Kick-off memo: ready-built 5-inch FPV quadcopter for freestyle flying

Many freestyle pilots want to fly, not solder. We will sell them a finished quadcopter from our web catalogue, without a battery, at about 500 a year. It is a middle-priced product: buyers compare prices, but they ask first how it takes a crash.

What it must do:
- Fly on the customer's four-cell pack (14.8 V nominal, 16.8 V full, 175 g, XT60 plug) at a mean 300 W for 0.07 h, with the propellers reaching 29,000 rpm at full throttle.
- Carry 335 g: that pack and a 160 g action camera.
- Weigh 400 g without the pack.
- Hold a lasting thrust of at least four times the loaded weight.
- Stay within 320 x 320 mm, propellers turning, and 75 mm high without the pack.
- Take a 50 g crash, with the whole loaded mass landing on any one corner, and stay straight.
- Let the owner replace a broken corner at the field with hand tools, without soldering or disturbing the other three.
- Let the pilot set the camera by hand from level to 40 degrees up.
- Work outdoors in dry weather, in dust and cut grass.

What it must accept:
- common 5-inch propellers with a 5 mm bore;
- a micro camera 19 mm wide, with M2 threads 6 mm apart in each side;
- a digital video transmitter 33 mm square, with M2 holes on a 25.5 mm square, and its two stub antennas;
- a 2.4 GHz receiver with a T antenna;
- controller boards on the usual 30.5 mm square of M3 holes, so that owners can swap them.

We are a small-parts maker: metal, plastics and circuit boards. Two limits are real. We can't cut carbon-fibre laminate, and we can't print flexible plastics.

---

### What the crash and the flight ask

My sum of the parts comes to just under 485 g, not 400, so I size everything for 485 + 335 = 820 g. That is 8.0 N in flight and 0.82 x 50 x 9.81 = 402 N on one corner in the crash. The payload alone presses on its deck with 0.335 x 50 x 9.81 = 164 N.

Four times the weight is 32 N, or 8.0 N from each rotor for as long as the pilot wants it. A mean 300 W at 14.8 V is 20 A, and 0.07 h of it takes 21 Wh from the pack.

### Four discs round a narrow body

The body is two plates on posts 25 mm long, 34.4 mm wide at the nose. The camera and its two mounts set that width. The propellers are 124.5 mm across and turn between the levels of the two plates, which keeps the aircraft low.

With the motors on a 165 mm square, each disc passes the plates with (165 - 124.5 - 34.4) / 2 = 3 mm to spare in plan. A 155 mm square would be lighter, but the side of a nose post would then lie 61.8 mm from the motor's axis, inside the blade's 62.25 mm.

### Arms that come out one at a time

A one-piece frame has the fewest joints, but one bent corner scraps it and every board must come off. I use four separate arms, held between the bottom plate and a clamp plate by three screws each. Only the outermost screw has a closed hole. The other two sit in a slot that is open at the root, so the arm slides out once they are loosened.

The motor sits 116.7 mm from the centre, the tip of the arm's guard 22 mm further out, and the clamp plate ends at 37.5 mm. The arm there is 19 x 6 mm, or 114 mm3, and 402 N on the tip x 101.2 mm is 40.7 N m: 357 MPa. Aluminium 7075-T6 yields at about 500.

The arms are milled, since 2,000 a year in two hands don't pay for a forging die. Each stays solid, but for one screw hole, from 23.5 to 63 mm from the centre. Beyond that it is pocketed from below under a 1.2 mm skin, as the moment falls. At 70 mm, 402 N x 68.7 mm is 27.6 N m, and on 70 mm3 that gives 395 MPa. A 5 mm arm would have 48 mm3 there, see 575 MPa and bend. The 6 mm arm in FR4, at 345 MPa, would give way at about 350 N.

### Plates without carbon

Aluminium plates would weigh half as much again as glass-epoxy ones, so all three are black-core FR4 cut on our circuit-board line. The bottom plate is 3 mm, the clamp plate 2.5 and the top plate 2. With the 6 mm arm and a 1.5 mm press nut that makes 13 mm, so an M3 x 14 screw ends 1 mm above the nut. The four inner ones stop 1 mm below the speed controller, whose underside stays bare there.

The top plate spans 63 mm between posts. With 164 N in the middle it sees 2.58 N m on 22.9 mm3, or 113 MPa, and sags 2.1 mm. The controller screws end flush with their lock nuts, 6.5 mm below it, and the strap takes 1.4 mm of that.

### Motor and propeller as one choice

Each propeller is driven directly by a 2306 outrunner: 12 teeth, 14 magnets and a 0.2 mm air gap. Wound for 2,450 rpm per volt, it would reach 36,300 rpm unloaded at 14.8 V, which leaves a fifth for the load. At 1,950 rpm per volt it would reach only 28,900 with no propeller at all.

I estimate 12 N and 0.11 N m per propeller at 29,000 rpm. The motor is rated 0.08 N m lasting and 0.15 peak, so full speed is for bursts. Thrust and torque both follow speed squared, so 0.08 N m holds 8.7 N: 35 N in all, 4.3 times the weight.

The three-bladed propellers are moulded in polycarbonate. Our moulds fill no wall under about 1 mm, so the blades stay 1.1 mm thick to the tip. I put the cost at about 4% of shaft power.

The rotor runs on two 4 x 9 x 4 mm bearings in a turned 7075 base. A screw, a washer and an O-ring squeezed by 0.2 mm take up the end play. The bell top is aluminium. The steel flux ring is pressed onto it so that it runs true, and bonded so that it stays on in the cold.

### Soft mounts, and one that can't be soft

The camera sits between two moulded TPU cheeks pushed over the nose posts. It pivots on its lower screws, while the upper ones run in arcs from 10 degrees down to 45 up. At the top of that range the lens rim rises above the underside of the top plate, so the plate is notched there.

The receiver's antenna mount is moulded TPU too. The video antennas splay apart, and no mould of ours draws both sockets. That mount is sintered PA12, slit into jaws that do the gripping.

### Current path

At 0.08 N m a motor draws 0.08 x 2,450 x pi / 30 = 20.5 A, so the speed controller is laid out for 82 A in all. At part throttle the pack gives less than the motors draw. Each motor has a three-pin plug pair taped to its arm, which is what avoids soldering at the field. The battery leads are tied to a post, so a pull on the XT60 doesn't reach the solder pads. A 470 uF capacitor and a suppressor take the spikes at the inlet.

The speed controller and flight controller stand one above the other on silicone grommets. An eight-wire harness joins them, a twisted four-wire one feeds the transmitter and a plain four-wire one the receiver. Thin coaxial leads serve the camera and antennas.

### Building it and changing an arm

Press nuts go into the bottom plate first, then the arms, clamp plate and posts. The finished motors follow, with glass-filled nylon skids under them that share their screws. Then come the boards, plugs, transmitter, receiver, camera and antenna mounts, and the top plate with its pad and strap. The propellers go on last, after the motor directions have been checked.

To change an arm, the owner opens the tape and plug, takes out the outer screw, loosens two more and moves the motor across. The arm passes the nearest post screw's head by 0.6 mm.

### Check against the brief

- **Size:** met, 290 x 290 mm and 67 mm over the strap.
- **Mass, 400 g:** missed, at an estimated 485 g. Metal arms and glass plates are the price of a shop without carbon. Would the buyer take that and the grams of the action camera's mount, or bought-in carbon parts?
- **Payload, 335 g:** met for the pack, since the top plate bears the whole payload at 113 MPa of 345. Missed for the action camera: it has no mount, and the owner must add one. We must mould one in TPU. Its tilt, its place ahead of the pack and clear of the pilot's view, and a grip that holds 0.16 x 50 x 9.81 = 78 N have still to be worked out.
- **Thrust, four times the weight:** to be tested. The motors can hold 4.3 times by estimate. Four times takes 4 x 0.0737 N m x 2,486 rad/s = 733 W at the shafts, or 50 A from the pack before losses, and the battery plug is rated for 60 A. The cut-back below makes that a lasting limit, so the test must show four times the weight within it, with the action camera's mount included.
- **29,000 rpm:** for seconds only, by estimate; to be tested.
- **300 W for 0.07 h:** to be tested with a 175 g pack.
- **Crash on one corner:** not shown yet at 820 g. With all 402 N on the tip of its guard the arm sees 395 MPa of 500, as long as the plates support it right to their edge, which has still to be worked out. The bottom plate has almost nothing to spare, as the first weak spot below shows, and that sum leaves out the notch effect of its screw holes. Unless the top plate proves to carry enough of the load, the bottom plate must be made thicker.
- **Corner changed at the field:** met; the screws then want fresh thread lock.
- **Camera, level to 40 degrees:** missed by hand. It reaches -10 to 45 once its four screws are eased with a key; a test must find a tightness that holds in flight yet yields to a push.
- **Standard units and hole patterns:** met, except for speed controllers with parts underneath. The four inner arm screws end 1 mm below the board and could short one that an owner swaps in. They must be cut to 13 mm, flush with their nuts, which leaves 2 mm for such parts. A full 127 mm propeller passes the plates by only 1.8 mm in plan.
- **Dry outdoor use:** met for dry weather, to be tested in dust and cut grass. The motor bells are open, with only the bearing shields against dirt.
- **Middle price at 500 a year:** not costed; parts and labour must be priced before release.

Other weak spots:
- When the tail posts take the crash, 402 N x 38.6 mm makes 15.5 N m in the bottom plate at the transmitter's front screws. A lightening window there would save about 4 g, but the rails beside it would see about 820 MPa on their own, against FR4's 345. The plate is therefore closed, and its full width sees 340 MPa. The action camera's mount will use up what is left, so the new crash sum must show how much the top plate carries.
- Full throttle takes 4 x 0.11 N m x 3,037 rad/s = 1,340 W at the shafts. That is over 90 A through a battery plug rated for 60, so it must stay brief. The speed controller cuts back to 60 A after a time that a test has still to set.
- The speed controller needs the air of flight at peak load.
- There is no fuse: the radio disarms the motors and the plug isolates them.

The model that follows has no mount for the action camera, and its inner arm screws are still 14 mm long. Next; all six hold up its release:

1. Design the action camera's mount, and repeat the mass, crash and thrust sums with it.
2. Run the plug hot to time the cut-back, then test the lasting thrust under it.
3. Ask the buyer about weight.
4. Try the camera's grip.
5. Cut the four inner arm screws to 13 mm.
6. Price the parts and labour.

design.py (build123d, millimetres) builds the pieces and their assembly, and ends with product, the parts list, where each made piece names the folder of its shop programs. Its other words: bodies: what moves as one, the first standing still; joins: how the copies of a body hold; joints: a tree, each at 0 in the pose drawn; holds_by: the pair that keeps a setting, or hand, or load; stops: copies that meet at the end of a range; cables: drawn only; order: each copy with the way it comes from, and how far; show: about six seconds of the product at work; yearly: how many are made in a year; spec: the ratings, loads, sizes and flows of such a product; drives: what moves each axis; tools: tool points with their payload; balances: it walks, flies, swims or balances; tolerances: datums, sizes and fits that matter, by piece. Part 1 of 2:

FILE: design.py
"""5-inch freestyle FPV quadcopter. The nose points to -x, the left side is -y."""
import functools
import math

from build123d import *


# ---------------------------------------------------------------- frame
MOTOR_XY = 82.5                       # true X, 233 diagonal
ARM_REACH = MOTOR_XY * math.sqrt(2)
SKID_H, ARM_T, CLAMP_T, DECK_T, TOP_T = 7.5, 6, 2.5, 3, 2
STANDOFF_D, STANDOFF_L = 5, 25         # standard M3 spacer, 5 over the knurl
KNURL_STARTS, KNURL_TWIST, KNURL_DEPTH = 10, 144, 0.12
STANDOFF_TAP, STANDOFF_DRILL = 7.5, 9.5
Z_ARM = SKID_H
Z_CLAMP = Z_ARM - CLAMP_T
Z_DECK = Z_ARM + ARM_T
Z_FLOOR = Z_DECK + DECK_T
Z_TOP = Z_FLOOR + STANDOFF_L
Z_ROOF = Z_TOP + TOP_T
END_X, MID_X, POST_Y, TAIL_Y = 78.3, 31.5, 13.2, 12.5
BODY_X, BODY_Y, EAR_R = 82.3, 17.3, 4
POSTS = [(x, s * y) for x, y in ((-END_X, POST_Y), (-MID_X, POST_Y), (MID_X, POST_Y), (END_X, TAIL_Y)) for s in (-1, 1)]
EDGE_BREAK = 0.3
M3_HOLE, M2_HOLE = 3.2, 2.2
PRESS_NUT_HOLE, PRESS_NUT_KNURL, PRESS_NUT_SHANK, PRESS_NUT_D, PRESS_NUT_H = 4.2, 4.68, 1.5, 5.56, 1.5   # standard M3 broaching nut for laminate
STACK = 30.5                          # standard 30.5 x 30.5 M3 controller pattern
STACK_R = STACK / math.sqrt(2)
ARM_SCREW_R = (11, 31)
TAPER_R, NECK_R, NECK_HALF = 37, 98, 6.3
ROOT_R, ROOT_HALF, ROOT_GAP = 5.5, 9.5, 0.07   # mitred arm roots, narrow enough to pass the heads of the standoff screws
ROOT_SLOT, SLOT_END = M3_HOLE, 23.5   # the inner and stack screws set the arm true, and it slides out past them once they are loosened
# In aluminium they are solid where they leave the plates, and pocketed from below as the bending moment falls
ARM_SKIN, POCKET_CORNER = 1.2, 2.1
BEAM_POCKET = [(63, 2.2), (94, 3.3), (105, 6.4)]   # distance from the centre and half width
POCKET_POINT = 4.5                    # the pockets round the motor's axis point at it between the screws, from this distance
ROOT_POCKET = (8.5, 23, 3.4, 7.8)     # from and to along the arm and across it
PAD_POCKETS = [[(POCKET_POINT, 0), (10.8, -5.2), (21.2, 8.2), (16.5, 16), (-6.2, 11.2), (0, POCKET_POINT), (3.9, 9), (9, 9), (9, 3.7)],
               [(0, -POCKET_POINT), (-7.8, -12.7), (7.5, -12.7)]]   # from the motor's axis
PAD_HOLE = 7                          # clears the shaft screw
CENTRE_HOLE = 6
NOTCH_X, NOTCH_Y = -66, 7.7
CROSS_SLOT_X, CROSS_SLOT = -40, (10, 2)
TAIL_SLOT_X, TAIL_SLOT, TAIL_SLOT_Y = 72.7, (5, 1.6), (3.2, 7)
SKID_D, SKID_RIM, SKID_TIP_D, SKID_POCKET, SKID_MOUTH = 22.5, 4.2, 10, 6.2, 4.6
SKID_FLOOR = 1                        # thin, so that it hardly creeps, and the screws stop short of the winding even without a skid
SKID_KEY_HOLE = 3                     # drains, and lets a key reach the shaft screw
PAD_X, PAD_W, PAD_T, PAD_HORN_X, PAD_BAY_X, PAD_BAY_R = 21, 31.6, 3, 42.6, 19.8, 16
PAD_NOTCH_X, PAD_NOTCH_W, PAD_NOTCH_Y, PAD_EDGE = (10.5, 22), 7, 9.7, 0.4
STRAP_X, STRAP_W, STRAP_T, SEAM_PITCH, SEAM_W = 6.5, 20, 1.4, 14, 0.6
BUCKLE_BARS, BUCKLE_WIRE = ((-28.6, 51), (-30.6, 60.2)), 2

# ---------------------------------------------------------------- motor 2306, z from its foot
FOOT_PCD, FOOT_T, FOOT_LOBE_D, FOOT_HUB_D = 16, 4.6, 5.6, 12.4   # standard "16 x 16" foot: four M3 on a 16 circle
BEARING_BORE, BEARING_D, BEARING_W = 4, 9, 4                      # bearing 684
BEARING_Z = (1.8, 10.5)
BEARING_SEAT, JOURNAL_D = 8.99, 3.995  # N7 seat; g5 journal, so that the O-ring can preload the bearings and the bell pulls off
SEAT_BAND = [-0.009, 0.006]           # 9 N7, from the seat as drawn
TUBE_D, TUBE_H, TUBE_BORE, SHOULDER_D = 10.6, 14.5, 7.8, 11.6
STATOR_Z, STATOR_D, LAM_T, LAMS, TEETH = 7.5, 23, 0.35, 17, 12
LAM_BORE, YOKE_R, TOOTH_W, SHOE_R, SLOT_MOUTH = 10.65, 6.7, 1.9, 10.7, 1.4
LAM_KEY, STATOR_COAT, COAT_R = 1.2, 0.15, (5.95, 11.2)            # notch for the stacking mandrel; epoxy on the teeth, between these radii
STATOR_H = LAM_T * LAMS
POLES, AIR_GAP, MAGNET_W, MAGNET_H, MAGNET_T, MAGNET_Z = 14, 0.2, 3.6, 7, 1, 7
BELL_D, RING_Z, RING_H = 27.5, 5.9, 9.6
RING_WALL = 1                         # carries the magnets' flux at about 1.6 T, under the steel's knee
RING_BORE = BELL_D - 2 * RING_WALL
BELL_Z = RING_Z + RING_H
SPIGOT_D, SPIGOT_BORE = RING_BORE + 0.03, 23.9                    # the ring is pressed on, and so runs true, and bonded, and so stays on in a hard landing and in the cold
LIP_Z, LIP_GAP = 13.2, MAGNET_W + 0.1                             # the lips space the magnets
PUTTY_W, PUTTY_H, PUTTY_T = 6, 0.9, 0.8                           # a typical dab
RIM_Z, RIM_R, CONE_R, CONE_Z, SEAT_D, SEAT_Z = 16.2, 13.2, 6, 18.4, 11, 19
SPOKES, WINDOW_R, WINDOW_CORNER = 6, 11.8, 0.8
SHAFT_D, SHAFT_PRESS_D, SHAFT_END, SHAFT_TIP, THREAD_Z = 5, 5.03, 1, 31.2, 23.5   # standard M5 propeller shaft
COLLAR_D, COLLAR_Z, STEP_D, TIP_BORE, TIP_DEPTH = 7, 14.9, 5.4, 2, 8
SHAFT_SCREW, SHAFT_TAP, SHAFT_DRILL = 2.5, 5.5, 7

# ---------------------------------------------------------------- propeller 4.9 x 3.7 x 3
PROP_D, BLADES, HUB_D, HUB_H, HUB_BORE, TRAILING_EDGE, CAMBER = 124.5, 3, 12.6, 6.5, 5.1, 0.3, 0.04
HUB_CORE = (3.7, 5.1, 4.8)            # radii and depth of the coring under the hub
# radius, leading edge y, trailing edge y, leading edge z, trailing edge z, thickness
BLADE = [(3, 5.0, -5.4, 4.8, 1.0, 2.0), (7, 6.1, -4.1, 5.3, 0.8, 1.9), (13, 6.9, -4.2, 5.8, 0.7, 1.7), (21, 7.4, -4.0, 5.8, 0.7, 1.5),
         (30, 7.3, -3.3, 5.4, 0.8, 1.3), (40, 5.8, -3.5, 4.7, 1.1, 1.15), (49, 3.6, -4.2, 3.9, 1.4, 1.1), (56, 1.4, -4.8, 3.1, 1.4, 1.1),
         (60, -0.6, -5.0, 2.4, 1.3, 1.1), (62.6, -3.3, -5.1, 1.6, 1.2, 1.1)]
ROOT_SWELL = {3: 1.0, 7: 0.4}         # radius, and the thickness that the trailing edge gains there: it carries the blade's pull, and blends into the hub without a notch
BLADE_NOSE = 0.3                      # elliptical, as a share of the chord
BLADE_WALL, BLADE_TAIL = 1.1, 1.5     # the mould fills no thinner wall, so the blade keeps this up to the taper of its trailing edge and out to its tip
NUT_AF, NUT_FLANGE, NUT_H = 8, 11.6, 5.4

# ---------------------------------------------------------------- electronics
PACK_VOLTS, MOTOR_KV, RATED_TORQUE, PEAK_TORQUE, TOP_RPM = 14.8, 2450, 0.08, 0.15, 29000
RATED_AMPS = RATED_TORQUE * MOTOR_KV * math.pi / 30
BOARD_T, GROMMET_HOLE, GROMMET_D, GROMMET_SHORT, GROMMET_LONG = 1.6, 4, 5.6, 2, 2.9
GROMMET_L = GROMMET_SHORT + BOARD_T + GROMMET_LONG
Z_GROMMET = Z_FLOOR + PRESS_NUT_H
Z_ESC = Z_GROMMET + GROMMET_SHORT
Z_FC = Z_GROMMET + GROMMET_L + GROMMET_LONG
BOARD_HALF, BOARD_CORNER = 18.6, 3
PHASE_PITCH, PHASE_W, PHASE_EDGE, PHASE_Y = 5.3, 3.5, 22, 20.1
PHASE_X = [(k - 2.5) * PHASE_PITCH for k in range(6)]
TAB_X, TAB_HALF, BATTERY_PAD = -27, 11, (-23.6, 7)
CAP_HOLE, CAP_D, CAP_L, CAP_TIE_X = (-24.8, 2.5), 10, 16, -37
BATTERY_HOLE, PHASE_HOLE, CAP_LEAD_HOLE = 2.8, 1.2, 1
SOCKET_X, SOCKET_MOUTH, SOCKET_AXIS = 15.3, 17.9, 1.5             # standard JST-SH sockets along the rear edges
ESC_SOCKET_Y, FC_ESC_SOCKET_Y, FC_VTX_SOCKET_Y, FC_RX_SOCKET_Y = 0, 4.6, -5.6, -8.4   # the last is under the board
VTX_X, VTX_SIZE, VTX_HOLES, VTX_LAYERS = 52.5, 33, 25.5, (4.2, 1, 3.6)   # standard 25.5 x 25.5 M2 pattern
VTX_BOARD = VTX_SIZE - 0.4
VTX_PINS = 4                          # standard JST-SH, 1 apart; from the nose: 9 V, ground, receive, transmit
Z_VTX_TOP = Z_FLOOR + sum(VTX_LAYERS)
RX_AT, RX_SIZE, RX_TAPE = (53, -1.5), (18, 11, 4), 1
PLUG_R, PLUG_L, PLUG_W, PLUG_H, PLUG_PITCH, TAPE_W, TAPE_T = 64, 12, 12, 6.2, 3.5, 19, 0.3   # MR30 pair
SLEEVE_R, SLEEVE_L, SLEEVE_Z = 11, 9.5, 3.2
XT60_AT, XT60_TURN, XT60_RISE, XT60_PITCH = (-1.8, -36.3, 41.8), -35, 12, 7.2
TIE_Z, TIE_LEAN, TIE_W, TIE_T, LEAD_D, WIRE_D = 32, 30, 2.5, 0.9, 3.5, 1.7
TIED_Y, TIED_PITCH, TIE_EYE = 4.5, 4.5, 3.7   # in the tie: from the standoff to the battery leads, between these, and half the room that each takes as it passes aslant
Z_LEAD = Z_ESC + BOARD_T + LEAD_D / 2

# ---------------------------------------------------------------- camera and antennas
CAMERA_X, CAMERA_Z, CAMERA_W, CAMERA_SCREWS, CAMERA_TILT, TILT_RANGE = -65.3, 25.5, 19, 6, 5, (-10, 45)   # standard 19 mm micro camera
LENS_D, LENS_REACH, GLASS_D = 14, 13.5, 8
INSERT_D, INSERT_L = 3.5, 4           # standard M2 brass inserts, moulded into the camera's case: they keep the screws and their lock off the plastic
SLEEVE_D, CHEEK_EDGE, CHEEK_WEB, WASHER_D, WASHER_T = 7.4, 0.6, 2, 5, 0.3
CHEEK_T = POST_Y - CAMERA_W / 2 + CHEEK_EDGE
SLEEVE_BORE, RX_TUBE_BORE = 4.85, 5.3   # the soft mounts stretch: about 25 N pushes a sleeve down its standoff and 10 N the T antenna home
SLEEVE_GRIP, SLEEVE_RELIEF, SLEEVE_MOUTH, LEAD_IN, DRAFT = 7, 5.1, 5.3, 0.5, 0.6   # a sleeve grips at its top only
CAMERA_SLEEVE_L = 14.7
Z_SPLIT, SLIP_BORE, TAIL_SQUEEZE = 33, 5.3, 0.3   # the video mount slides on, and the top plate presses it into the soft sleeves under it with about 35 N
TAIL_SLEEVE_L = Z_SPLIT + TAIL_SQUEEZE - Z_FLOOR
ANTENNA_TOP, ANTENNA_SPLAY, ANTENNA_LEAN, ANTENNA_D, ANTENNA_L = (97, 14, 54), 30, 33, 13, 14
SOCKET_D, SOCKET_FROM, SOCKET_TO, SOCKET_END, COAX_HOLE, COAX_DEPTH = 16.3, 4.3, 15.5, 21, 3.2, 32
SOCKET_BORE, SOCKET_GRIP, SOCKET_RELIEF = 12.9, 3.2, 13.4   # reamed at the mouth and free below
JAWS, JAW_SLIT, JAW_L = 4, 0.6, 9.2
BRIDGE_X, BRIDGE_Y = 88.4, 7.5
TUBE_AT, RX_TUBE_D, DIPOLE_BOSS, BOSS_L, RX_TUBE_L, WEB_T, DIPOLE_L = (95, 17.5), 9.4, 5.5, 8, 17, 4, 56
RX_STOP_BORE = 4.2                    # the antenna's boss stops on this collar
COAX_SLOT, COAX_SLOT_FROM, COAX_LEAN = 1.6, -3.5, 32   # the slot runs out at the right end, so that the antenna slides in with its lead on
DIPOLE = Pos(TUBE_AT[0], 0, TUBE_AT[1]) * Rot(90, 0, 0)

UP = (Align.CENTER, Align.CENTER, Align.MIN)
DOWN = (Align.CENTER, Align.CENTER, Align.MAX)


def polar(r, degrees):
    return r * math.cos(math.radians(degrees)), r * math.sin(math.radians(degrees))


def diagonal(*radii):
    """Points on the four arm axes."""
    return [polar(r, 45 + 90 * k) for r in radii for k in range(4)]


def blend(before, corner, after):
    """Start, middle and end of the arc that rounds a corner (x, y, radius); the corner alone if it is sharp."""
    at = Vector(corner[:2])
    if len(corner) < 3:
        return [at]
    a, b = (Vector(before[:2]) - at).normalized(), (Vector(after[:2]) - at).normalized()
    half, r = math.radians(a.get_angle(b)) / 2, corner[2]
    return [at + a * (r / math.tan(half)), at + (a + b).normalized() * (r / math.sin(half) - r), at + b * (r / math.tan(half))]


def outline(corners):
    """A face through corners (x, y) or (x, y, radius)."""
    blends = [blend(corners[k - 1], c, corners[(k + 1) % len(corners)]) for k, c in enumerate(corners)]
    edges = []
    for points, following in zip(blends, blends[1:] + blends[:1]):
        if len(points) > 1:
            edges.append(Edge.make_three_point_arc(*points))
        if (following[0] - points[-1]).length > 1e-6:
            edges.append(Edge.make_line(points[-1], following[0]))
    face = Face(Wire(edges))
    return face if face.normal_at().Z > 0 else -face


def both_sides(half):
    """Corners on the +y side, followed by their mirror images."""
    return half + [(c[0], -c[1], *c[2:]) for c in reversed(half)]


def turned(profile):
    """A solid of revolution about z through (radius, z)."""
    with BuildPart(mode=Mode.PRIVATE) as p:
        with BuildSketch(Plane.XZ):
            add(outline(profile))
        revolve(axis=Axis.Z)
    return p.part


def drilled(d, depth, tap, tap_depth):
    """A tapped blind hole that runs from the origin toward +z."""
    return turned([(0, 0), (tap / 2, 0), (tap / 2, tap_depth), (d / 2, tap_depth), (d / 2, depth), (0, depth + 0.3 * d)])


def top_rim(part):
    return part.faces().sort_by(Axis.Z)[-1].outer_wire().edges()


# ================================================================ frame
def top_plate_outline():
    nose_y, tail_y = POST_Y + EAR_R, TAIL_Y + EAR_R
    return outline(both_sides([(NOTCH_X, NOTCH_Y, 3.5), (-BODY_X, POST_Y - EAR_R - 0.3, 3.9), (-BODY_X, nose_y, 3.9), (MID_X, nose_y, 200), (BODY_X, tail_y - 0.3, EAR_R)]))


def top_plate_slots():
    """Centre, length, width and angle of each slot."""
    return [((CROSS_SLOT_X, 0), *CROSS_SLOT, 90)] + [((TAIL_SLOT_X, s * y), *TAIL_SLOT, 0) for s in (-1, 1) for y in TAIL_SLOT_Y]


def make_top_plate():
    with BuildPart() as p:
        extrude(top_plate_outline(), TOP_T)
        chamfer(top_rim(p), EDGE_BREAK)
        with BuildSketch():
            with Locations(*POSTS):
                Circle(M3_HOLE / 2)
            for at, length, width, angle in top_plate_slots():
                with Locations(at):
                    SlotOverall(length, width, rotation=angle)
        extrude(amount=TOP_T, mode=Mode.SUBTRACT)
    return p.part


def bottom_plate_outline():
    lobe = [(36, BODY_Y + 0.3, 6), (23, 31, 6.5)]
    return outline(both_sides([(-BODY_X, POST_Y + EAR_R, EAR_R), *[(-x, y, r) for x, y, r in lobe], (0, 14.5, 12), *lobe[::-1], (BODY_X, TAIL_Y + EAR_R, EAR_R)]))


def vtx_screws():
    return [(VTX_X + a * VTX_HOLES / 2, b * VTX_HOLES / 2) for a in (-1, 1) for b in (-1, 1)]


def bottom_plate_holes():
    return {M2_HOLE: vtx_screws(), M3_HOLE: POSTS, PRESS_NUT_HOLE: diagonal(*ARM_SCREW_R, STACK_R), CENTRE_HOLE: [(0, 0)]}


def clamp_plate_outline():
    tip, half = ARM_SCREW_R[1] + 6.5, 7.5
    lean, r = math.degrees(math.atan2(half, tip)), math.hypot(tip, half)
    return outline([c for a in range(0, 360, 90) for c in ((*polar(13.6, a), 7), (*polar(r, a + 45 - lean), 6), (*polar(r, a + 45 + lean), 6))])


def clamp_plate_holes():
    return {M3_HOLE: diagonal(*ARM_SCREW_R, STACK_R), CENTRE_HOLE: [(0, 0)]}


def arm_outline():
    """x runs from the aircraft's centre to the motor; the guard leans to +y."""
    m, wide = ARM_REACH, ROOT_HALF + ROOT_GAP
    pad = [(NECK_R, -NECK_HALF, 20), (m + 2.4, -19, 12.5), (m + 23.5, 8, 5), (m + 17.5, 18.2, 4.5), (m - 5, 13.4, 25), (NECK_R, NECK_HALF, 22)]
    root = [(TAPER_R, ROOT_HALF, 40), (wide, ROOT_HALF, 1), (ROOT_R, ROOT_R - ROOT_GAP, 1), (ROOT_R, ROOT_SLOT / 2, 0.8), (SLOT_END, ROOT_SLOT / 2, 1.55)]
    return outline(pad + both_sides(root))


def arm_pockets():
    """The corners of each pocket in the underside."""
    x0, x1, y0, y1 = ROOT_POCKET
    roots = [[(x0, s * y0), (x1, s * y0), (x1, s * y1), (x0, s * y1)] for s in (-1, 1)]
    pads = [[(ARM_REACH + x, y) for x, y in pocket] for pocket in PAD_POCKETS]
    beam = both_sides(BEAM_POCKET)
    beam.insert(len(BEAM_POCKET), (ARM_REACH - POCKET_POINT, 0))
    return [[(x, y, POCKET_CORNER) for x, y in pocket] for pocket in (*roots, beam, *pads)]


def foot_holes():
    return diagonal(FOOT_PCD / 2)


def arm_holes():
    return {M3_HOLE: [(ARM_SCREW_R[1], 0)] + [(ARM_REACH + x, y) for x, y in foot_holes()], PAD_HOLE: [(ARM_REACH, 0)]}


def routed_plate(shape, thickness, holes, broken):
    """A flat plate with its holes; broken names the faces (0 bottom, -1 top) whose rim is chamfered."""
    with BuildPart() as p:
        extrude(shape, thickness)
        for side in broken:
            chamfer(p.faces().sort_by(Axis.Z)[side].outer_wire().edges(), EDGE_BREAK)
        for d, places in holes.items():
            with Locations(*places):
                Hole(d / 2)
    return p.part


def make_bottom_plate():
    return routed_plate(bottom_plate_outline(), DECK_T, bottom_plate_holes(), [-1])


def make_clamp_plate():
    return routed_plate(clamp_plate_outline(), CLAMP_T, clamp_plate_holes(), [-1])


def make_arm():
    with BuildPart() as p:
        add(routed_plate(arm_outline(), ARM_T, arm_holes(), [0, -1]))
        extrude([outline(corners) for corners in arm_pockets()], ARM_T - ARM_SKIN, mode=Mode.SUBTRACT)
    return p.part


def make_mirrored_arm():
    with BuildPart() as p:
        add(make_arm())
        mirror(about=Plane.XZ, mode=Mode.REPLACE)
    return p.part


def make_standoff():
    r, end = STANDOFF_D / 2, 0.3
    groove = outline([(r - KNURL_DEPTH, 0), (r + 0.1, -0.35), (r + 0.1, 0.35)])
    with BuildPart() as p:
        Cylinder(r, STANDOFF_L, align=UP)
        chamfer(p.edges().filter_by(GeomType.CIRCLE), end)
        for hand in (-1, 1):   # diamond knurl
            with PolarLocations(0, KNURL_STARTS, 5 + 2 * hand):
                add(Solid.extrude_linear_with_rotation(groove, (0, 0, 0), (0, 0, STANDOFF_L), hand * KNURL_TWIST), mode=Mode.SUBTRACT)
        with Locations(Location(), Location((0, 0, STANDOFF_L), (180, 0, 0))):
            add(drilled(2.5, STANDOFF_DRILL, 3, STANDOFF_TAP), mode=Mode.SUBTRACT)
    return p.part


def skid_body():
    r = SKID_D / 2
    return turned([(0, 0), (SKID_TIP_D / 2, 0, 2), (r - 0.1, SKID_H - SKID_RIM, 0.8), (r, SKID_H), (0, SKID_H)])


def skid_screw_pockets():
    """Counterbores that open to the rim, with their screw holes."""
    with BuildPart() as p:
        with BuildSketch(Plane.XY.offset(SKID_H - SKID_FLOOR)):
            with PolarLocations(FOOT_PCD / 2, 4, 45):
                Circle(SKID_POCKET / 2)
                Rectangle(5, SKID_MOUTH, align=(Align.MIN, Align.CENTER))
        extrude(amount=-SKID_H, taper=-1)
        with Locations(*[(x, y, SKID_H) for x, y in foot_holes()]):
            Cylinder(M3_HOLE / 2 + 0.05, SKID_FLOOR + 1, align=DOWN)
    return p.part


def skid_coring():
    with BuildPart() as p:
        with Locations((0, 0, SKID_H)):
            Cone(PAD_HOLE / 2 - 0.4, PAD_HOLE / 2, SKID_H - 2, align=DOWN)
            Cylinder(SKID_KEY_HOLE / 2, SKID_H, align=DOWN)
            with PolarLocations(7.2, 4):
                Cone(1.3, 1.7, 4, align=DOWN)
    return p.part


def make_skid():
    with BuildPart() as p:
        add(skid_body())
        add(skid_screw_pockets(), mode=Mode.SUBTRACT)
        add(skid_coring(), mode=Mode.SUBTRACT)
    return p.part


def battery_pad_corners():
    edge, w = PAD_W / 2, PAD_NOTCH_W / 2
    notches = [c for x in sorted(s * x for x in PAD_NOTCH_X for s in (-1, 1))
               for c in ((x - w, edge, 2), (x - w, PAD_NOTCH_Y, 3.2), (x + w, PAD_NOTCH_Y, 3.2), (x + w, edge, 2))]
    half = [(-PAD_BAY_X, 0, PAD_BAY_R), (-PAD_HORN_X, edge, 0.9), *notches, (PAD_HORN_X, edge, 0.9)]
    return half + [(-x, -y, r) for x, y, r in half]


def make_battery_pad():
    with BuildPart() as p:
        extrude(outline(battery_pad_corners()), PAD_T)
        fillet(top_rim(p), PAD_EDGE)
    return p.part


def band(corners, thickness, width):
    """Webbing along a line of (y, z, radius) corners, centred on x."""
    with BuildPart(mode=Mode.PRIVATE) as p:
        with BuildSketch(Plane.YZ):
            with BuildLine() as line:
                Polyline(*[c[:2] for c in corners])
                for c in corners[1:-1]:
                    fillet(line.vertices().sort_by_distance((*c[:2], 0))[0], c[2])
                offset(amount=thickness / 2)
            make_face()
        extrude(amount=width / 2, both=True)
    return p.part


def make_strap():
    (y0, z0), (y1, z1) = BUCKLE_BARS
    under, eye = Z_TOP - STRAP_T / 2, BUCKLE_WIRE / 2 + 0.05
    with BuildPart() as p:
        add(band([(y0, z0), (-27, 41, 7), (-18, 37.6, 8), (-7, under, 20), (28.5, under, 10.5), (28.5, 60.5, 8.5), (-3, 64.4, 90), (y1 + 1, z1 - 1.8)], STRAP_T, STRAP_W))
        add(band([(y0 + 0.9, z0 - 1), (-26.2, 43)], 2 * STRAP_T, STRAP_W))
        with BuildPart(mode=Mode.PRIVATE) as flap:
            line = [(y1, z1 + 1.9), (-18, 64.6, 40), (-2, 65.8, 60), (16, 63.3)]
            add(band(line, STRAP_T + 0.4, STRAP_W))
            with GridLocations(SEAM_PITCH, 0, 2, 1), Locations((0, 0, 1)):   # stitched seams
                add(band([(y1 + 3, z1 + 2.5), *line[1:3], (11, 64)], SEAM_W, SEAM_W), mode=Mode.SUBTRACT)
            with BuildSketch():
                with Locations((0, -15)):
                    RectangleRounded(STRAP_W, 60, 8)
            extrude(amount=80, mode=Mode.INTERSECT)
        add(flap.part)
        with BuildSketch(Plane.YZ):
            with Locations(*BUCKLE_BARS):
                Circle(eye + STRAP_T + 0.3)
        extrude(amount=STRAP_W / 2, both=True)
        with BuildSketch(Plane.YZ):
            with Locations(*BUCKLE_BARS):
                Circle(eye)
        extrude(amount=STRAP_W, both=True, mode=Mode.SUBTRACT)
    return p.part


def make_buckle():
    (y0, z0), (y1, z1) = BUCKLE_BARS
    plane = Plane((0, (y0 + y1) / 2, (z0 + z1) / 2), (1, 0, 0), (0, z0 - z1, y1 - y0))
    with BuildPart() as p:
        path = plane * outline(both_sides([(s * (STRAP_W / 2 + 2.2), math.dist(*BUCKLE_BARS) / 2, 2) for s in (-1, 1)])).outer_wire()
        with BuildSketch(Plane(path @ 0, z_dir=path % 0)):
            Circle(BUCKLE_WIRE / 2)
        sweep(path=path)
    return p.part


# ================================================================ motor
def foot_outline():
    with BuildSketch(mode=Mode.PRIVATE) as s:
        Circle(FOOT_HUB_D / 2)
        for angle in (45, 135):
            SlotCenterToCenter(FOOT_PCD, FOOT_LOBE_D, rotation=angle)
        fillet([v for v in s.vertices() if abs(math.hypot(v.X, v.Y) - FOOT_HUB_D / 2) < 0.01 and min(abs(v.X), abs(v.Y)) > 0.1], 2.1)
    return s.sketch.face()


def make_motor_base():
    low, high = BEARING_Z[0] + BEARING_W, BEARING_Z[1]
    seat, tube = BEARING_SEAT / 2, TUBE_D / 2
    with BuildPart() as p:
        extrude(foot_outline(), FOOT_T)
        add(turned([(0, FOOT_T), (SHOULDER_D / 2, FOOT_T), (SHOULDER_D / 2, STATOR_Z), (tube, STATOR_Z), (tube, TUBE_H - 0.3), (tube - 0.3, TUBE_H), (0, TUBE_H)]))
        add(turned([(0, 0), (seat + 0.3, 0), (seat, 0.3), (seat, low), (TUBE_BORE / 2, low), (TUBE_BORE / 2, high), (seat, high), (seat, TUBE_H - 0.2), (seat + 0.2, TUBE_H), (0, TUBE_H)]), mode=Mode.SUBTRACT)
        with Locations(*foot_holes()):
            Hole(1.5)
    return p.part


def stator_slot(reach, coat=0):
    """Corners of the slot that lies on +x, out to the radius reach; with coat, what that leaves of it."""
    half, mouth = 180 / TEETH, SLOT_MOUTH / 2 - coat
    flank = lambda r: polar(r, half - math.degrees(math.asin((TOOTH_W / 2 + coat) / r)))
    return both_sides([(*flank(YOKE_R + coat), 0.3 - coat), (*flank(SHOE_R - coat), 0.3 - coat), (SHOE_R + 0.1 - coat, mouth, 0.2 + coat), (reach, mouth)])


def lamination_key():
    """Centre of the notch in the bore, under a tooth."""
    return polar(LAM_BORE / 2, 180 / TEETH)


def toothed_disc(d, bore):
    with BuildSketch(mode=Mode.PRIVATE) as s:
        Circle(d / 2)
        Circle(bore / 2, mode=Mode.SUBTRACT)
        with PolarLocations(0, TEETH):
            add(outline(stator_slot(STATOR_D / 2 + 0.5)), mode=Mode.SUBTRACT)
    return s.sketch


def make_lamination():
    with BuildPart() as p:
        extrude(toothed_disc(STATOR_D, LAM_BORE), LAM_T)
        with Locations(lamination_key()):
            Hole(LAM_KEY / 2)
    return p.part


def make_stator_coat():   # covers the ends of the stack and the walls of its slots
    with BuildPart() as p:
        with BuildSketch():
            Circle(COAT_R[1])
            Circle(COAT_R[0], mode=Mode.SUBTRACT)
            with PolarLocations(0, TEETH):
                add(outline(stator_slot(STATOR_D / 2, STATOR_COAT)), mode=Mode.SUBTRACT)
        extrude(amount=STATOR_H / 2 + STATOR_COAT, both=True)
        extrude(toothed_disc(STATOR_D, LAM_BORE), STATOR_H / 2, both=True, mode=Mode.SUBTRACT)
    return p.part


def make_winding():   # each coil drawn as one block of turns
    with BuildPart(mode=Mode.PRIVATE) as coil:
        for r, side, end in ((YOKE_R + 0.3, 0.8, 1.1), (SHOE_R - 0.5, 1.65, 1.6)):
            with BuildSketch(Plane.YZ.offset(r)):
                RectangleRounded(TOOTH_W + 2 * side, STATOR_H + 2 * end, side + 0.3)
        loft()
        Box(STATOR_D, TOOTH_W + 2 * STATOR_COAT + 0.04, STATOR_H + 2 * STATOR_COAT, mode=Mode.SUBTRACT)
    with BuildPart() as p:
        with PolarLocations(0, TEETH, 180 / TEETH):
            add(coil.part)
        low = -STATOR_H / 2 - STATOR_COAT
        add(turned([(6.1, low - 0.9), (YOKE_R + 0.7, low - 0.9), (YOKE_R + 0.7, low - 0.1), (6.1, low - 0.1)]))
    return p.part


def make_bearing_outer():
    r = BEARING_D / 2
    return turned([(2.9, 0.2), (3.8, 0.2), (3.8, 0), (r - 0.3, 0), (r, 0.3), (r, BEARING_W - 0.3), (r - 0.3, BEARING_W), (3.8, BEARING_W), (3.8, BEARING_W - 0.2), (2.9, BEARING_W - 0.2)])


def ring(bore, d, height):
    with BuildPart() as p:
        Cylinder(d / 2, height, align=UP)
        Hole(bore / 2)
    return p.part


def make_bearing_inner():
    return ring(BEARING_BORE, 5.6, BEARING_W)


def make_flux_ring():
    return ring(RING_BORE, BELL_D, RING_H)


def make_magnet():   # bonded into the ring with 0.05 of heat-cured epoxy
    face = STATOR_D / 2 + AIR_GAP
    with BuildPart() as p:
        with BuildSketch():
            Circle(face + MAGNET_T)
            Circle(face, mode=Mode.SUBTRACT)
            Rectangle(RING_BORE, MAGNET_W, align=(Align.MIN, Align.CENTER), mode=Mode.INTERSECT)
        extrude(amount=MAGNET_H)
    return p.part


def make_putty():
    r = SPIGOT_BORE / 2
    with BuildPart() as p:
        with BuildSketch():
            with Locations((-r, 0)):
                Circle(r)
                Circle(r - PUTTY_T, mode=Mode.SUBTRACT)
            Rectangle(r, PUTTY_W, mode=Mode.INTERSECT)
        extrude(amount=PUTTY_H)
    return p.part


def bell_windows():
    """The small window in a spoke's fork, on +x, and the large one between two spokes, also drawn on +x."""
    small = both_sides([(9.2, 1.6, 1.2), (*polar(WINDOW_R, 8.2), WINDOW_CORNER)])
    large = both_sides([(6.4, 1.9, WINDOW_CORNER), (9.1, 2.3, 2), (*polar(WINDOW_R, 17), WINDOW_CORNER)])
    return outline([(7.2, 0, WINDOW_CORNER), *small[:2], (WINDOW_R, 0, 6), *small[2:]]), outline([*large[:3], (WINDOW_R + 0.1, 0, 10), *large[3:]])


def make_bell_top():
    small, large = bell_windows()
    bore = SHAFT_D / 2
    with BuildPart() as p:
        add(turned([(bore + 0.3, BELL_Z), (SPIGOT_BORE / 2, BELL_Z), (SPIGOT_BORE / 2, LIP_Z), (SPIGOT_D / 2 - 0.3, LIP_Z), (SPIGOT_D / 2, LIP_Z + 0.3), (SPIGOT_D / 2, BELL_Z),
                    (BELL_D / 2, BELL_Z), (BELL_D / 2, RIM_Z - 0.3), (RIM_R, RIM_Z), (CONE_R, CONE_Z), (SEAT_D / 2, SEAT_Z), (bore, SEAT_Z), (bore, BELL_Z + 0.3)]))
        with BuildSketch(Plane.XY.offset(BELL_Z)):
            with PolarLocations(0, SPOKES):
                add(small)
            with PolarLocations(0, SPOKES, 180 / SPOKES):
                add(large)
        extrude(amount=SEAT_Z - BELL_Z, mode=Mode.SUBTRACT)
        with BuildSketch(Plane.XY.offset(LIP_Z)):   # magnet seats between the lips
            with PolarLocations(SPIGOT_D / 2 - 0.5, POLES):
                Rectangle(3, LIP_GAP)
        extrude(amount=MAGNET_Z + MAGNET_H - LIP_Z, mode=Mode.SUBTRACT)
    return p.part


def make_shaft():
    j, r, press = JOURNAL_D / 2, SHAFT_D / 2, SHAFT_PRESS_D / 2
    with BuildPart() as p:
        add(turned([(0, SHAFT_END), (j - 0.25, SHAFT_END), (j, SHAFT_END + 0.25), (j, TUBE_H), (STEP_D / 2, TUBE_H), (STEP_D / 2, COLLAR_Z), (COLLAR_D / 2, COLLAR_Z), (COLLAR_D / 2, BELL_Z),
                    (press, BELL_Z), (press, SEAT_Z - 0.3), (r, SEAT_Z), (r, SHAFT_TIP - 0.5), (r - 0.5, SHAFT_TIP), (TIP_BORE / 2, SHAFT_TIP), (TIP_BORE / 2, SHAFT_TIP - TIP_DEPTH), (0, SHAFT_TIP - TIP_DEPTH - 0.3 * TIP_BORE)]))
        with Locations((0, 0, SHAFT_END)):
            add(drilled(2.05, SHAFT_DRILL, SHAFT_SCREW, SHAFT_TAP), mode=Mode.SUBTRACT)
    return p.part


def make_o_ring():
    with BuildPart() as p:
        Torus(BEARING_BORE / 2 + 0.5, 0.5)
    return p.part


# ================================================================ propeller
def blade_line(row, side):
    """Points from the trailing to the leading edge: side 1 the back, -1 the face, 0 the camber line."""
    x, lead_y, trail_y, lead_z, trail_z, thick = row
    width, height = lead_y - trail_y, lead_z - trail_z
    chord = math.hypot(width, height)
    tail, nose = min(BLADE_TAIL, chord / 3), BLADE_NOSE * chord
    stations = [(0, TRAILING_EDGE), (tail / 2, 0.75 * BLADE_WALL)]   # distance from the trailing edge, and thickness
    stations += [(tail + k * (chord - nose - tail), thick - (thick - BLADE_WALL) * (1 - k) ** 2) for k in (0, 0.25, 0.6)]
    stations = [(s, t + ROOT_SWELL.get(x, 0) * (1 - s / (chord - nose))) for s, t in stations]
    stations += [(chord - nose + nose * math.sin(a), thick * math.cos(a)) for a in map(math.radians, (0, 30, 60, 90))]
    camber_line = lambda t: Vector(x, trail_y + width * t, trail_z + height * t + 4 * CAMBER * width * t * (1 - t))
    return [camber_line(s / chord) + (0, 0, side * t / 2 * chord / width) for s, t in stations]


def blade_curve(points):
    return Edge.make_spline(points, parameters=list(range(len(points))))


def blade_section(row):
    back, face = blade_line(row, 1), blade_line(row, -1)
    return Face(Wire([blade_curve(back + face[-2::-1]), Edge.make_line(face[0], back[0])]))


def hub_bore():
    return turned([(0, 0), (HUB_BORE / 2 + 0.06, 0), (HUB_BORE / 2, HUB_H), (0, HUB_H)])


def hub_coring():
    inner, outer, depth = HUB_CORE
    with BuildPart() as p:
        add(turned([(inner - 0.05, 0), (outer + 0.05, 0), (outer - 0.05, depth), (inner + 0.05, depth)]))
        with PolarLocations(HUB_D / 3, BLADES):
            with BuildSketch(Plane.YZ, mode=Mode.PRIVATE) as rib:
                Trapezoid(1.2, depth, 91, align=(Align.CENTER, Align.MIN))
            add(Solid.extrude(rib.sketch.face().moved(Pos(-2, 0, 0)), (4, 0, 0)), mode=Mode.SUBTRACT)
    return p.part


@functools.cache
def propeller_body():
    with BuildPart(mode=Mode.PRIVATE) as blade:
        loft([blade_section(row) for row in BLADE])
        Cylinder(PROP_D / 2, 4 * HUB_H, rotation=(0, 0, 180), mode=Mode.INTERSECT)
    with BuildPart() as p:
        add(turned([(0, 0), (HUB_D / 2, 0), (HUB_D / 2 - 0.1, HUB_H, 0.3), (0, HUB_H)]), rotation=(0, 0, 75))
        with PolarLocations(0, BLADES):
            add(blade.part)
    return p.part


def make_propeller_ccw():
    with BuildPart() as p:
        add(propeller_body())
        add(hub_bore(), mode=Mode.SUBTRACT)
        add(hub_coring(), mode=Mode.SUBTRACT)
    return p.part


def make_propeller_cw():
    with BuildPart() as p:
        add(make_propeller_ccw())
        mirror(about=Plane.XZ, mode=Mode.REPLACE)
    return p.part


def make_propeller_nut():
    with BuildPart() as p:
        with BuildSketch():
            RegularPolygon(NUT_AF / 2, 6, major_radius=False)
        extrude(amount=NUT_H - 1.3)
        add(turned([(0, 0), (NUT_FLANGE / 2, 0), (NUT_FLANGE / 2, 0.8, 0.3), (3.9, 1.5), (3.9, NUT_H, 0.6), (2.9, NUT_H), (2.9, NUT_H - 0.2), (3.2, NUT_H - 0.2), (3.2, NUT_H - 1.2), (0, NUT_H - 1.2)]))
        Hole(SHAFT_D / 2)
    return p.part


def make_nut_insert():
    return ring(SHAFT_D, 6.4, 1)


# ================================================================ mounts
def tilt_slot(width):
    """The arc in which the camera's upper screw runs, in the plane of the cheek."""
    with BuildSketch(mode=Mode.PRIVATE) as s:
        with BuildLine() as arc:
            CenterArc((CAMERA_X, CAMERA_Z), CAMERA_SCREWS, 90 - TILT_RANGE[1] + 1, TILT_RANGE[1] - TILT_RANGE[0] - 2)
        SlotArc(arc.edge(), width)
    return s.sketch


def sleeve_bore(height, past=0):
    """From the sleeve's foot: a mouth, a free length, and the grip at the top."""
    free = height - SLEEVE_GRIP
    return turned([(0, 0), (SLEEVE_MOUTH / 2, 0), (SLEEVE_RELIEF / 2, free - LEAD_IN), (SLEEVE_BORE / 2, free), (SLEEVE_BORE / 2, height + past), (0, height + past)])


def camera_sleeve_bore():
    return Pos(-END_X, -POST_Y, Z_FLOOR) * sleeve_bore(CAMERA_SLEEVE_L, SLEEVE_D)

def camera_mount_body():
    waist = Plane.XZ.offset(POST_Y)
    with BuildPart() as p:
        with BuildSketch(waist) as cheek:
            add(outline([(1.2 - END_X, Z_FLOOR), (-71.5, Z_FLOOR, 2), (-56.5, 22.6, 7.5), (-56.5, 37.2, 8.5), (-70, 36.4, 8), (1.2 - END_X, 31.6)]))
        extrude(cheek.sketch, POST_Y - CAMERA_W / 2, dir=(0, 1, 0), taper=DRAFT)
        extrude(cheek.sketch, CHEEK_EDGE, dir=(0, -1, 0), taper=45)
        with BuildPart():
            with Locations((-END_X, -POST_Y, Z_FLOOR)):
                Cylinder(SLEEVE_D / 2, 20, align=UP)
            split(bisect_by=Plane((-END_X, 0, Z_FLOOR + CAMERA_SLEEVE_L), z_dir=(-0.55, 0, 1)), keep=Keep.BOTTOM)
    return p.part


def camera_screw_seats():
    """The recess for the heads, the pivot hole and the arc slot."""
    inner = Plane.XZ.offset(CAMERA_W / 2)
    with BuildPart() as p:
        with BuildSketch(inner.offset(CHEEK_WEB)):
            add(tilt_slot(WASHER_D + 0.5))
            with Locations((CAMERA_X, CAMERA_Z + 0.6)):
                Circle(3.7)
        extrude(amount=CHEEK_T - CHEEK_WEB)
        with BuildSketch(inner):
            add(tilt_slot(M2_HOLE))
            with Locations((CAMERA_X, CAMERA_Z)):
                Circle(M2_HOLE / 2)
        extrude(amount=CHEEK_WEB)
    return p.part


def make_camera_mount_left():
    with BuildPart() as p:
        add(camera_mount_body())
        add(camera_sleeve_bore(), mode=Mode.SUBTRACT)
        add(camera_screw_seats(), mode=Mode.SUBTRACT)
    return p.part


def make_camera_mount_right():
    with BuildPart() as p:
        add(make_camera_mount_left())
        mirror(about=Plane.XZ, mode=Mode.REPLACE)
    return p.part


def antenna_plane(side):
    """Origin on the antenna's crown, z along it."""
    upright, across = polar(1, ANTENNA_SPLAY)
    up, back = polar(upright, ANTENNA_LEAN)
    x, y, z = ANTENNA_TOP
    return Plane((x, side * y, z), (up, 0, -back), (back, side * across, up))


def tail_posts(z):
    return [Pos(END_X, s * TAIL_Y, z) for s in (-1, 1)]


def antenna_socket():
    """The room for an antenna and the slits between the jaws; the origin is on the antenna's crown."""
    bore, free, coax, grip = SOCKET_BORE / 2, SOCKET_RELIEF / 2, COAX_HOLE / 2, -SOCKET_FROM - SOCKET_GRIP
    with BuildPart() as p:
        add(turned([(0, -SOCKET_FROM), (bore + LEAD_IN, -SOCKET_FROM), (bore, -SOCKET_FROM - LEAD_IN), (bore, grip), (free, grip - LEAD_IN), (free, -ANTENNA_L),
                    (coax, -ANTENNA_L), (coax, -COAX_DEPTH), (0, -COAX_DEPTH)]))
        for k in range(JAWS):
            with BuildSketch(Plane.YZ.rotated((0, 0, (k + 0.5) * 360 / JAWS))):
                with Locations((0, -SOCKET_FROM)):
                    SlotOverall(2 * JAW_L, JAW_SLIT, rotation=90)
            extrude(amount=SOCKET_D / 2 + 0.1)
    return p.part


def make_video_antenna_mount():
    r, height = SOCKET_D / 2, Z_TOP - Z_SPLIT
    with BuildPart() as p:
        with Locations(*tail_posts(Z_SPLIT)):
            Cylinder(SLEEVE_D / 2, height, align=UP)
        with BuildSketch(Plane.XY.offset(Z_SPLIT)):
            add(outline(both_sides([(END_X, TAIL_Y), (END_X + 3, TAIL_Y + 1.5), (BRIDGE_X, BRIDGE_Y, 3)])))
        extrude(amount=height)
        with Locations(*[antenna_plane(s).location for s in (-1, 1)]):
            add(turned([(0, -SOCKET_FROM), (r, -SOCKET_FROM, 0.4), (r, -SOCKET_TO, 2), (3.5, -SOCKET_END), (0, -SOCKET_END)]))
        for side in (-1, 1):
            add(antenna_plane(side).location * antenna_socket(), mode=Mode.SUBTRACT)
        with Locations(*tail_posts(Z_SPLIT)):
            Cylinder(SLIP_BORE / 2, height, align=UP, mode=Mode.SUBTRACT)
    return p.part


def receiver_mount_body():
    r, half, height = RX_TUBE_D / 2, RX_TUBE_L / 2, TAIL_SLEEVE_L
    sleeve = SLEEVE_D / 2 + 0.1
    with BuildPart() as p:
        with Locations(*tail_posts(Z_FLOOR)):
            add(turned([(0, 0), (sleeve + 0.2, 0), (sleeve + 0.2, WEB_T - 1), (sleeve, WEB_T), (sleeve - (height - WEB_T) * math.tan(math.radians(DRAFT)), height), (0, height)]))
        with BuildSketch(Plane.XY.offset(Z_FLOOR)):
            add(outline(both_sides([(END_X - 1, TAIL_Y), (END_X + 2.8, TAIL_Y + 2), (85.5, 6.5, 6), (TUBE_AT[0], 6.5)])))
        extrude(amount=WEB_T)
        with Locations(DIPOLE):
            add(turned([(0, -half), (r, -half, 1.2), (r, half, 1.2), (0, half)]))
    return p.part


def dipole_seat():
    """The bore from the right end up to the collar, with the slot for the lead; z runs to the left."""
    bore, half, stop = RX_TUBE_BORE / 2, RX_TUBE_L / 2, BOSS_L / 2
    with BuildPart() as p:
        add(turned([(0, -half), (bore + LEAD_IN, -half), (bore, LEAD_IN - half), (bore, stop), (RX_STOP_BORE / 2, stop + 0.4), (RX_STOP_BORE / 2, stop + 1.6), (0, stop + 1.6)]))
        with BuildSketch(Plane.XZ.rotated((0, 0, COAX_LEAN))):
            add(outline([(s * COAX_SLOT / 2, z, *r) for s, z, r in ((-1, -half, []), (1, -half, []), (1, -COAX_SLOT_FROM, [0.7]), (-1, -COAX_SLOT_FROM, [0.7]))]))
        extrude(amount=-RX_TUBE_D / 2 - 0.5)
    return p.part


def dipole_mouth():
    bore, half = RX_TUBE_BORE / 2, RX_TUBE_L / 2
    return turned([(0, BOSS_L / 2 + 1.6), (bore - 0.1, BOSS_L / 2 + 1.6), (bore, half), (0, half)])


def make_receiver_antenna_mount():
    with BuildPart() as p:
        add(receiver_mount_body())
        with Locations(DIPOLE):
            add([dipole_seat(), dipole_mouth()], mode=Mode.SUBTRACT)
        with Locations(*tail_posts(Z_FLOOR)):
            add(sleeve_bore(TAIL_SLEEVE_L), mode=Mode.SUBTRACT)
    return p.part


# ================================================================ boards
def stack_holes():
    return diagonal(STACK_R)


def speed_controller_outline():
    h, w = BOARD_HALF, PHASE_W / 2
    teeth = [c for x in PHASE_X for c in ((x - w, h, 0.6), (x - w, PHASE_EDGE, 0.6), (x + w, PHASE_EDGE, 0.6), (x + w, h, 0.6))]
    return outline(both_sides([(TAB_X, TAB_HALF, 1.5), (-h, TAB_HALF, 1), (-h, h, 2.8), *teeth, (h, h, 2.8)]))


def flight_controller_outline():
    return outline(both_sides([(s * BOARD_HALF, BOARD_HALF, BOARD_CORNER) for s in (-1, 1)]))


def make_speed_controller():
    pair = lambda x, y: [(x, -y), (x, y)]
    holes = {GROMMET_HOLE: stack_holes(), CAP_LEAD_HOLE: pair(*CAP_HOLE), BATTERY_HOLE: pair(*BATTERY_PAD), PHASE_HOLE: [at for x in PHASE_X for at in pair(x, PHASE_Y)]}
    return routed_plate(speed_controller_outline(), BOARD_T, holes, [])


def make_flight_controller():
    return routed_plate(flight_controller_outline(), BOARD_T, {GROMMET_HOLE: stack_holes()}, [])


def make_grommet():
    r, neck, a, b = GROMMET_D / 2, GROMMET_HOLE / 2, GROMMET_SHORT, GROMMET_SHORT + BOARD_T
    return turned([(1.5, 0), (r, 0, 0.4), (r, a), (neck, a), (neck, b), (r, b), (r, GROMMET_L, 0.4), (1.5, GROMMET_L)])


def make_capacitor():
    x, y = CAP_HOLE
    with BuildPart() as p:
        with Locations(Location((x - 3.5, 0, Z_LEAD), (0, -90, 0))):
            add(turned([(0, 0), (CAP_D / 2, 0, 0.6), (CAP_D / 2, CAP_L, 0.6), (0, CAP_L)]))
        for side in (-1, 1):
            with BuildLine():
                FilletPolyline((x, side * y, Z_ESC - 0.8), (x, side * y, Z_LEAD), (x - 4, side * y, Z_LEAD), radius=1.2)
            with BuildSketch(Plane((x, side * y, Z_ESC - 0.8))):
                Circle(0.4)
            sweep()
    return p.part


# ================================================================ bought units
def vtx_layer(height, size=VTX_SIZE):
    return routed_plate(outline(both_sides([(s * size / 2, size / 2, 1.5) for s in (-1, 1)])), height, {M2_HOLE: [(x - VTX_X, y) for x, y in vtx_screws()]}, [])


def make_transmitter_base():
    with BuildPart() as p:
        add(vtx_layer(VTX_LAYERS[0]))
        with Locations((8.5, -VTX_SIZE / 2, VTX_LAYERS[0])):
            Box(5, 3, 2.4, align=DOWN, mode=Mode.SUBTRACT)
    return p.part


def make_transmitter_board():
    with BuildPart() as p:
        add(vtx_layer(VTX_LAYERS[1], VTX_BOARD))
        with Locations((8.5, 0.9 - VTX_SIZE / 2, 0)):   # link button and lamp
            Box(4, 1, 2, align=DOWN)
            Box(2.6, 1, 2.2, align=UP)
            with Locations((0, -0.6, -1.1)):
                Box(2, 1, 1.1)
    return p.part


def make_transmitter_cover():
    t = VTX_LAYERS[2]
    with BuildPart() as p:
        add(vtx_layer(t))
        chamfer(top_rim(p), 0.4)
        with Locations((0, -VTX_SIZE / 2, 0)):
            Box(8.6, 16, t, align=UP, mode=Mode.SUBTRACT)
            with Locations((8.5, 0, 0)):
                Box(5, 3, 1.8, align=UP, mode=Mode.SUBTRACT)
        with Locations(*[(0, y, t) for y in (-1.5, 0.5, 2.5, 4.5, 6.5, 8.5)]):   # cooling grooves
            Box(27, 0.9, 0.6, align=DOWN, mode=Mode.SUBTRACT)
    return p.part


def make_transmitter_socket():
    with BuildPart() as p:
        Box(VTX_PINS + 2.2, 4.6, 3.3, align=UP)
        with Locations((0, -2.3, 0.5)):
            Box(VTX_PINS + 0.4, 6, 2.3, align=UP, mode=Mode.SUBTRACT)
        with Locations((0, 0, 0.3)):
            Box(VTX_PINS, 6, 2, align=UP, mode=Mode.SUBTRACT)
    return p.part


def make_transmitter_plug():
    with BuildPart() as p:
        Box(VTX_PINS + 0.44, 3, 2.3, align=(Align.CENTER, Align.MIN, Align.CENTER))
        Box(VTX_PINS + 1.4, 2.2, 2.8, align=(Align.CENTER, Align.MAX, Align.CENTER))
        Box(VTX_PINS, 8, 1.3, mode=Mode.SUBTRACT)
    return p.part


def make_harness_plug(pins):   # its crimp contacts are left out, and their holes are drawn as one slot
    with BuildPart() as p:
        Box(2, pins + 2, 2, align=(Align.MIN, Align.CENTER, Align.CENTER))
        Box(1.3, pins + 0.5, 1.3, align=(Align.MAX, Align.CENTER, Align.CENTER))
        Box(4, pins + 0.1, 1, mode=Mode.SUBTRACT)
    return p.part


def make_receiver():
    length, width, height = RX_SIZE
    with BuildPart() as p:
        with BuildSketch(Plane.YZ):
            RectangleRounded(width - 1, 1, 0.1)
        extrude(amount=length / 2 - 1.5, both=True)
        with Locations((-2.5, 0, 0)):
            Box(5, 5, height - 0.8)
        with Locations((3.5, -1.5, 0.5)):
            Box(4, 4, 0.9, align=UP)
    return p.part


def make_receiver_sleeve():
    length, width, height = RX_SIZE
    with BuildPart() as p:
        with BuildSketch(Plane.YZ):
            SlotOverall(width, height)
            SlotOverall(width - 0.8, height - 0.8, mode=Mode.SUBTRACT)
        extrude(amount=length / 2, both=True)
    return p.part


def make_receiver_tape():
    with BuildPart() as p:
        Box(14, 7, RX_TAPE, align=UP)
    return p.part


def camera_inserts():
    """The mouths of the four threads in the camera's sides; z points outward."""
    return [Pos(0, s * CAMERA_W / 2, z) * Rot(-90 * s, 0, 0) for s in (-1, 1) for z in (0, CAMERA_SCREWS)]


def make_camera():
    mid = CAMERA_SCREWS / 2
    with BuildPart() as p:
        with BuildSketch(Plane.XZ):
            with Locations((1, mid)):
                RectangleRounded(12, CAMERA_W, 2.5)
        extrude(amount=CAMERA_W / 2, both=True)
        with Locations(Location((0, 0, mid), (0, -90, 0))):
            add(turned([(0, 4), (5.8, 4), (5.8, 7.5), (LENS_D / 2, 8), (LENS_D / 2, LENS_REACH, 0.4), (GLASS_D / 2, LENS_REACH), (GLASS_D / 2, LENS_REACH - 1.5), (0, LENS_REACH - 1.5)]))
        with Locations(*camera_inserts()):
            Cylinder(INSERT_D / 2, INSERT_L, align=DOWN, mode=Mode.SUBTRACT)
    return p.part


def make_camera_insert():   # its knurl is left off
    with BuildPart() as p:
        Cylinder(INSERT_D / 2, INSERT_L, align=DOWN)
        Hole(1)
    return p.part


def make_lens_glass():
    r = GLASS_D / 2
    with BuildPart() as p:
        with BuildSketch(Plane.XZ):
            with BuildLine():
                Polyline((0, 1.5), (0, 0), (r, 0), (r, 0.9), (r - 1, 0.7))
                RadiusArc((r - 1, 0.7), (0, 1.5), -6)
            make_face()
        revolve(axis=Axis.Z)
    return p.part


def make_video_antenna():
    r = ANTENNA_D / 2
    return turned([(0, 0), (r, 0, 2.2), (r, -ANTENNA_L, 0.5), (1.3, -ANTENNA_L), (1.3, -SOCKET_END), (0, -SOCKET_END)])


def make_receiver_antenna():
    half = [(DIPOLE_BOSS / 2, BOSS_L / 2, 0.5), (0.6, BOSS_L / 2 + 1), (0.6, DIPOLE_L / 2 - 8.5), (1.8, DIPOLE_L / 2 - 8, 0.8), (1.8, DIPOLE_L / 2, 1.6), (0, DIPOLE_L / 2)]
    return turned(both_sides(half))


def plug_half(pins):
    """Half of an MR30 pair, from its mating face toward +x."""
    with BuildPart() as p:
        with BuildSketch(Plane.YZ):
            RectangleRounded(PLUG_W, PLUG_H, 2)
        extrude(amount=PLUG_L)
        fillet(p.faces().sort_by(Axis.X)[-1].edges(), 0.5)
        with BuildSketch(Plane.YZ):
            with GridLocations(PLUG_PITCH, 0, 3, 1):
                Circle(1)
        extrude(amount=-4 if pins else 4.2, mode=Mode.ADD if pins else Mode.SUBTRACT)
    return p.part


def make_motor_plug():
    return plug_half(True)


def make_motor_socket():
    return plug_half(False)


def arm_half_width(r):
    return ROOT_HALF + (NECK_HALF - ROOT_HALF) * (r - TAPER_R) / (NECK_R - TAPER_R)


def make_plug_tape():
    def section(r, grow):
        w = arm_half_width(r) + 0.03 + grow
        return Plane.YZ.offset(r) * outline([c for s in (1, -1) for c in [(s * w, -ARM_T - grow, 0.2 + grow), (s * w, 0, 1 + grow), (s * (PLUG_W / 2 + grow), PLUG_H + grow, 1.6 + grow)][::s]])
    ends = (PLUG_R - TAPE_W / 2, PLUG_R + TAPE_W / 2)
    with BuildPart() as p:
        loft([section(r, TAPE_T) for r in ends])
        loft([section(r, 0) for r in ends], mode=Mode.SUBTRACT)
    return p.part


def make_wire_sleeve():
    with BuildPart() as p:
        with BuildSketch(Plane.YZ):
            SlotOverall(3 * WIRE_D + 1.8, WIRE_D + 1.8)
            SlotOverall(3 * WIRE_D, WIRE_D, mode=Mode.SUBTRACT)
        extrude(amount=-SLEEVE_L)
    return p.part


def xt60_section(grow):
    w, h = 4.1 + grow, 7.9 + grow
    return Plane.YZ * outline([(-w, -h, 0.3), (w, -h, 0.3), (w, h - 2.8), (w - 2.6, h), (2.6 - w, h), (-w, h - 2.8)])


def make_battery_plug():
    with BuildPart() as p:
        extrude(xt60_section(0), 16, dir=(1, 0, 0))
        extrude(xt60_section(-0.2), 4.5, dir=(-1, 0, 0))   # cap over the solder cups
        extrude(Pos(8.5, 0, 0) * xt60_section(-0.7), 8, dir=(1, 0, 0), mode=Mode.SUBTRACT)
        with GridLocations(0, 8.2, 1, 2), Locations((3.5, 0, 0)):   # finger grips
            Box(4.5, 0.6, 9, mode=Mode.SUBTRACT)
        with Locations((0, 0, -XT60_PITCH / 2), (0, 0, XT60_PITCH / 2)):
            Cylinder(1.8, 32, rotation=(0, 90, 0), mode=Mode.SUBTRACT)
    return p.part


def make_battery_pin():
    with BuildPart() as p:
        add(turned([(0, -3), (1.8, -3), (1.8, 8.5), (1.75, 8.5), (1.75, 15, 0.5), (1, 15), (1, 10), (0, 10)]))
        with Locations((0, 0, 15)), PolarLocations(0, 2, 45, 180):
            Box(4, 0.4, 5, align=DOWN, mode=Mode.SUBTRACT)
    return p.part


def make_cable_tie():   # binds both battery leads to the standoff, which takes the pull on the plug
    post, lead = STANDOFF_D / 2, LEAD_D / 2
    eye = outline([(TIE_EYE, -post, post), (TIE_EYE, TIED_Y + lead, lead), (-TIED_PITCH - TIE_EYE, TIED_Y + lead, lead), (-TIED_PITCH - TIE_EYE, lead, post), (-TIE_EYE, -post, post)])
    with BuildPart() as p:
        with BuildSketch():
            add(eye)
            offset(amount=TIE_T)
            with Locations((-TIE_EYE - 2.4, -2)):
                RectangleRounded(4, 4.4, 0.6, rotation=45)
            add(eye, mode=Mode.SUBTRACT)
        extrude(amount=TIE_W / 2, both=True)
    return p.part


def make_capacitor_tie():   # binds the capacitor between the two battery leads
    big, small = CAP_D / 2, LEAD_D / 2 + 0.05
    slope = math.acos((big - small) / BATTERY_PAD[1])

    def loop(grow):
        wide, high = (big + grow) / math.cos(slope), (big + grow) / math.sin(slope)
        return outline([c for s in (1, -1) for c in ((s * wide, 0, small + grow), (0, s * high, big + grow))])
    with BuildPart() as p:
        with BuildSketch(Plane.YZ):
            add(loop(TIE_T))
            with Locations((0, big + 2.3)):
                RectangleRounded(4.4, 4, 0.6)
            add(loop(0), mode=Mode.SUBTRACT)
        extrude(amount=TIE_W / 2, both=True)
    return p.part


# ================================================================ fasteners
def screw(d, length, head, key):
    """Head profile (radius, z) above z = 0, shank below it, hexagon socket of size key."""
    top = max(c[1] for c in head)
    with BuildPart() as p:
        add(turned([(0, -length), (0.38 * d, -length), (d / 2, 0.12 * d - length), (d / 2, 0), *head, (0, top)]))
        with BuildSketch(Plane.XY.offset(top)):
            RegularPolygon(key / 2, 6, major_radius=False)
        extrude(amount=-0.6 * top, mode=Mode.SUBTRACT)
    return p.part
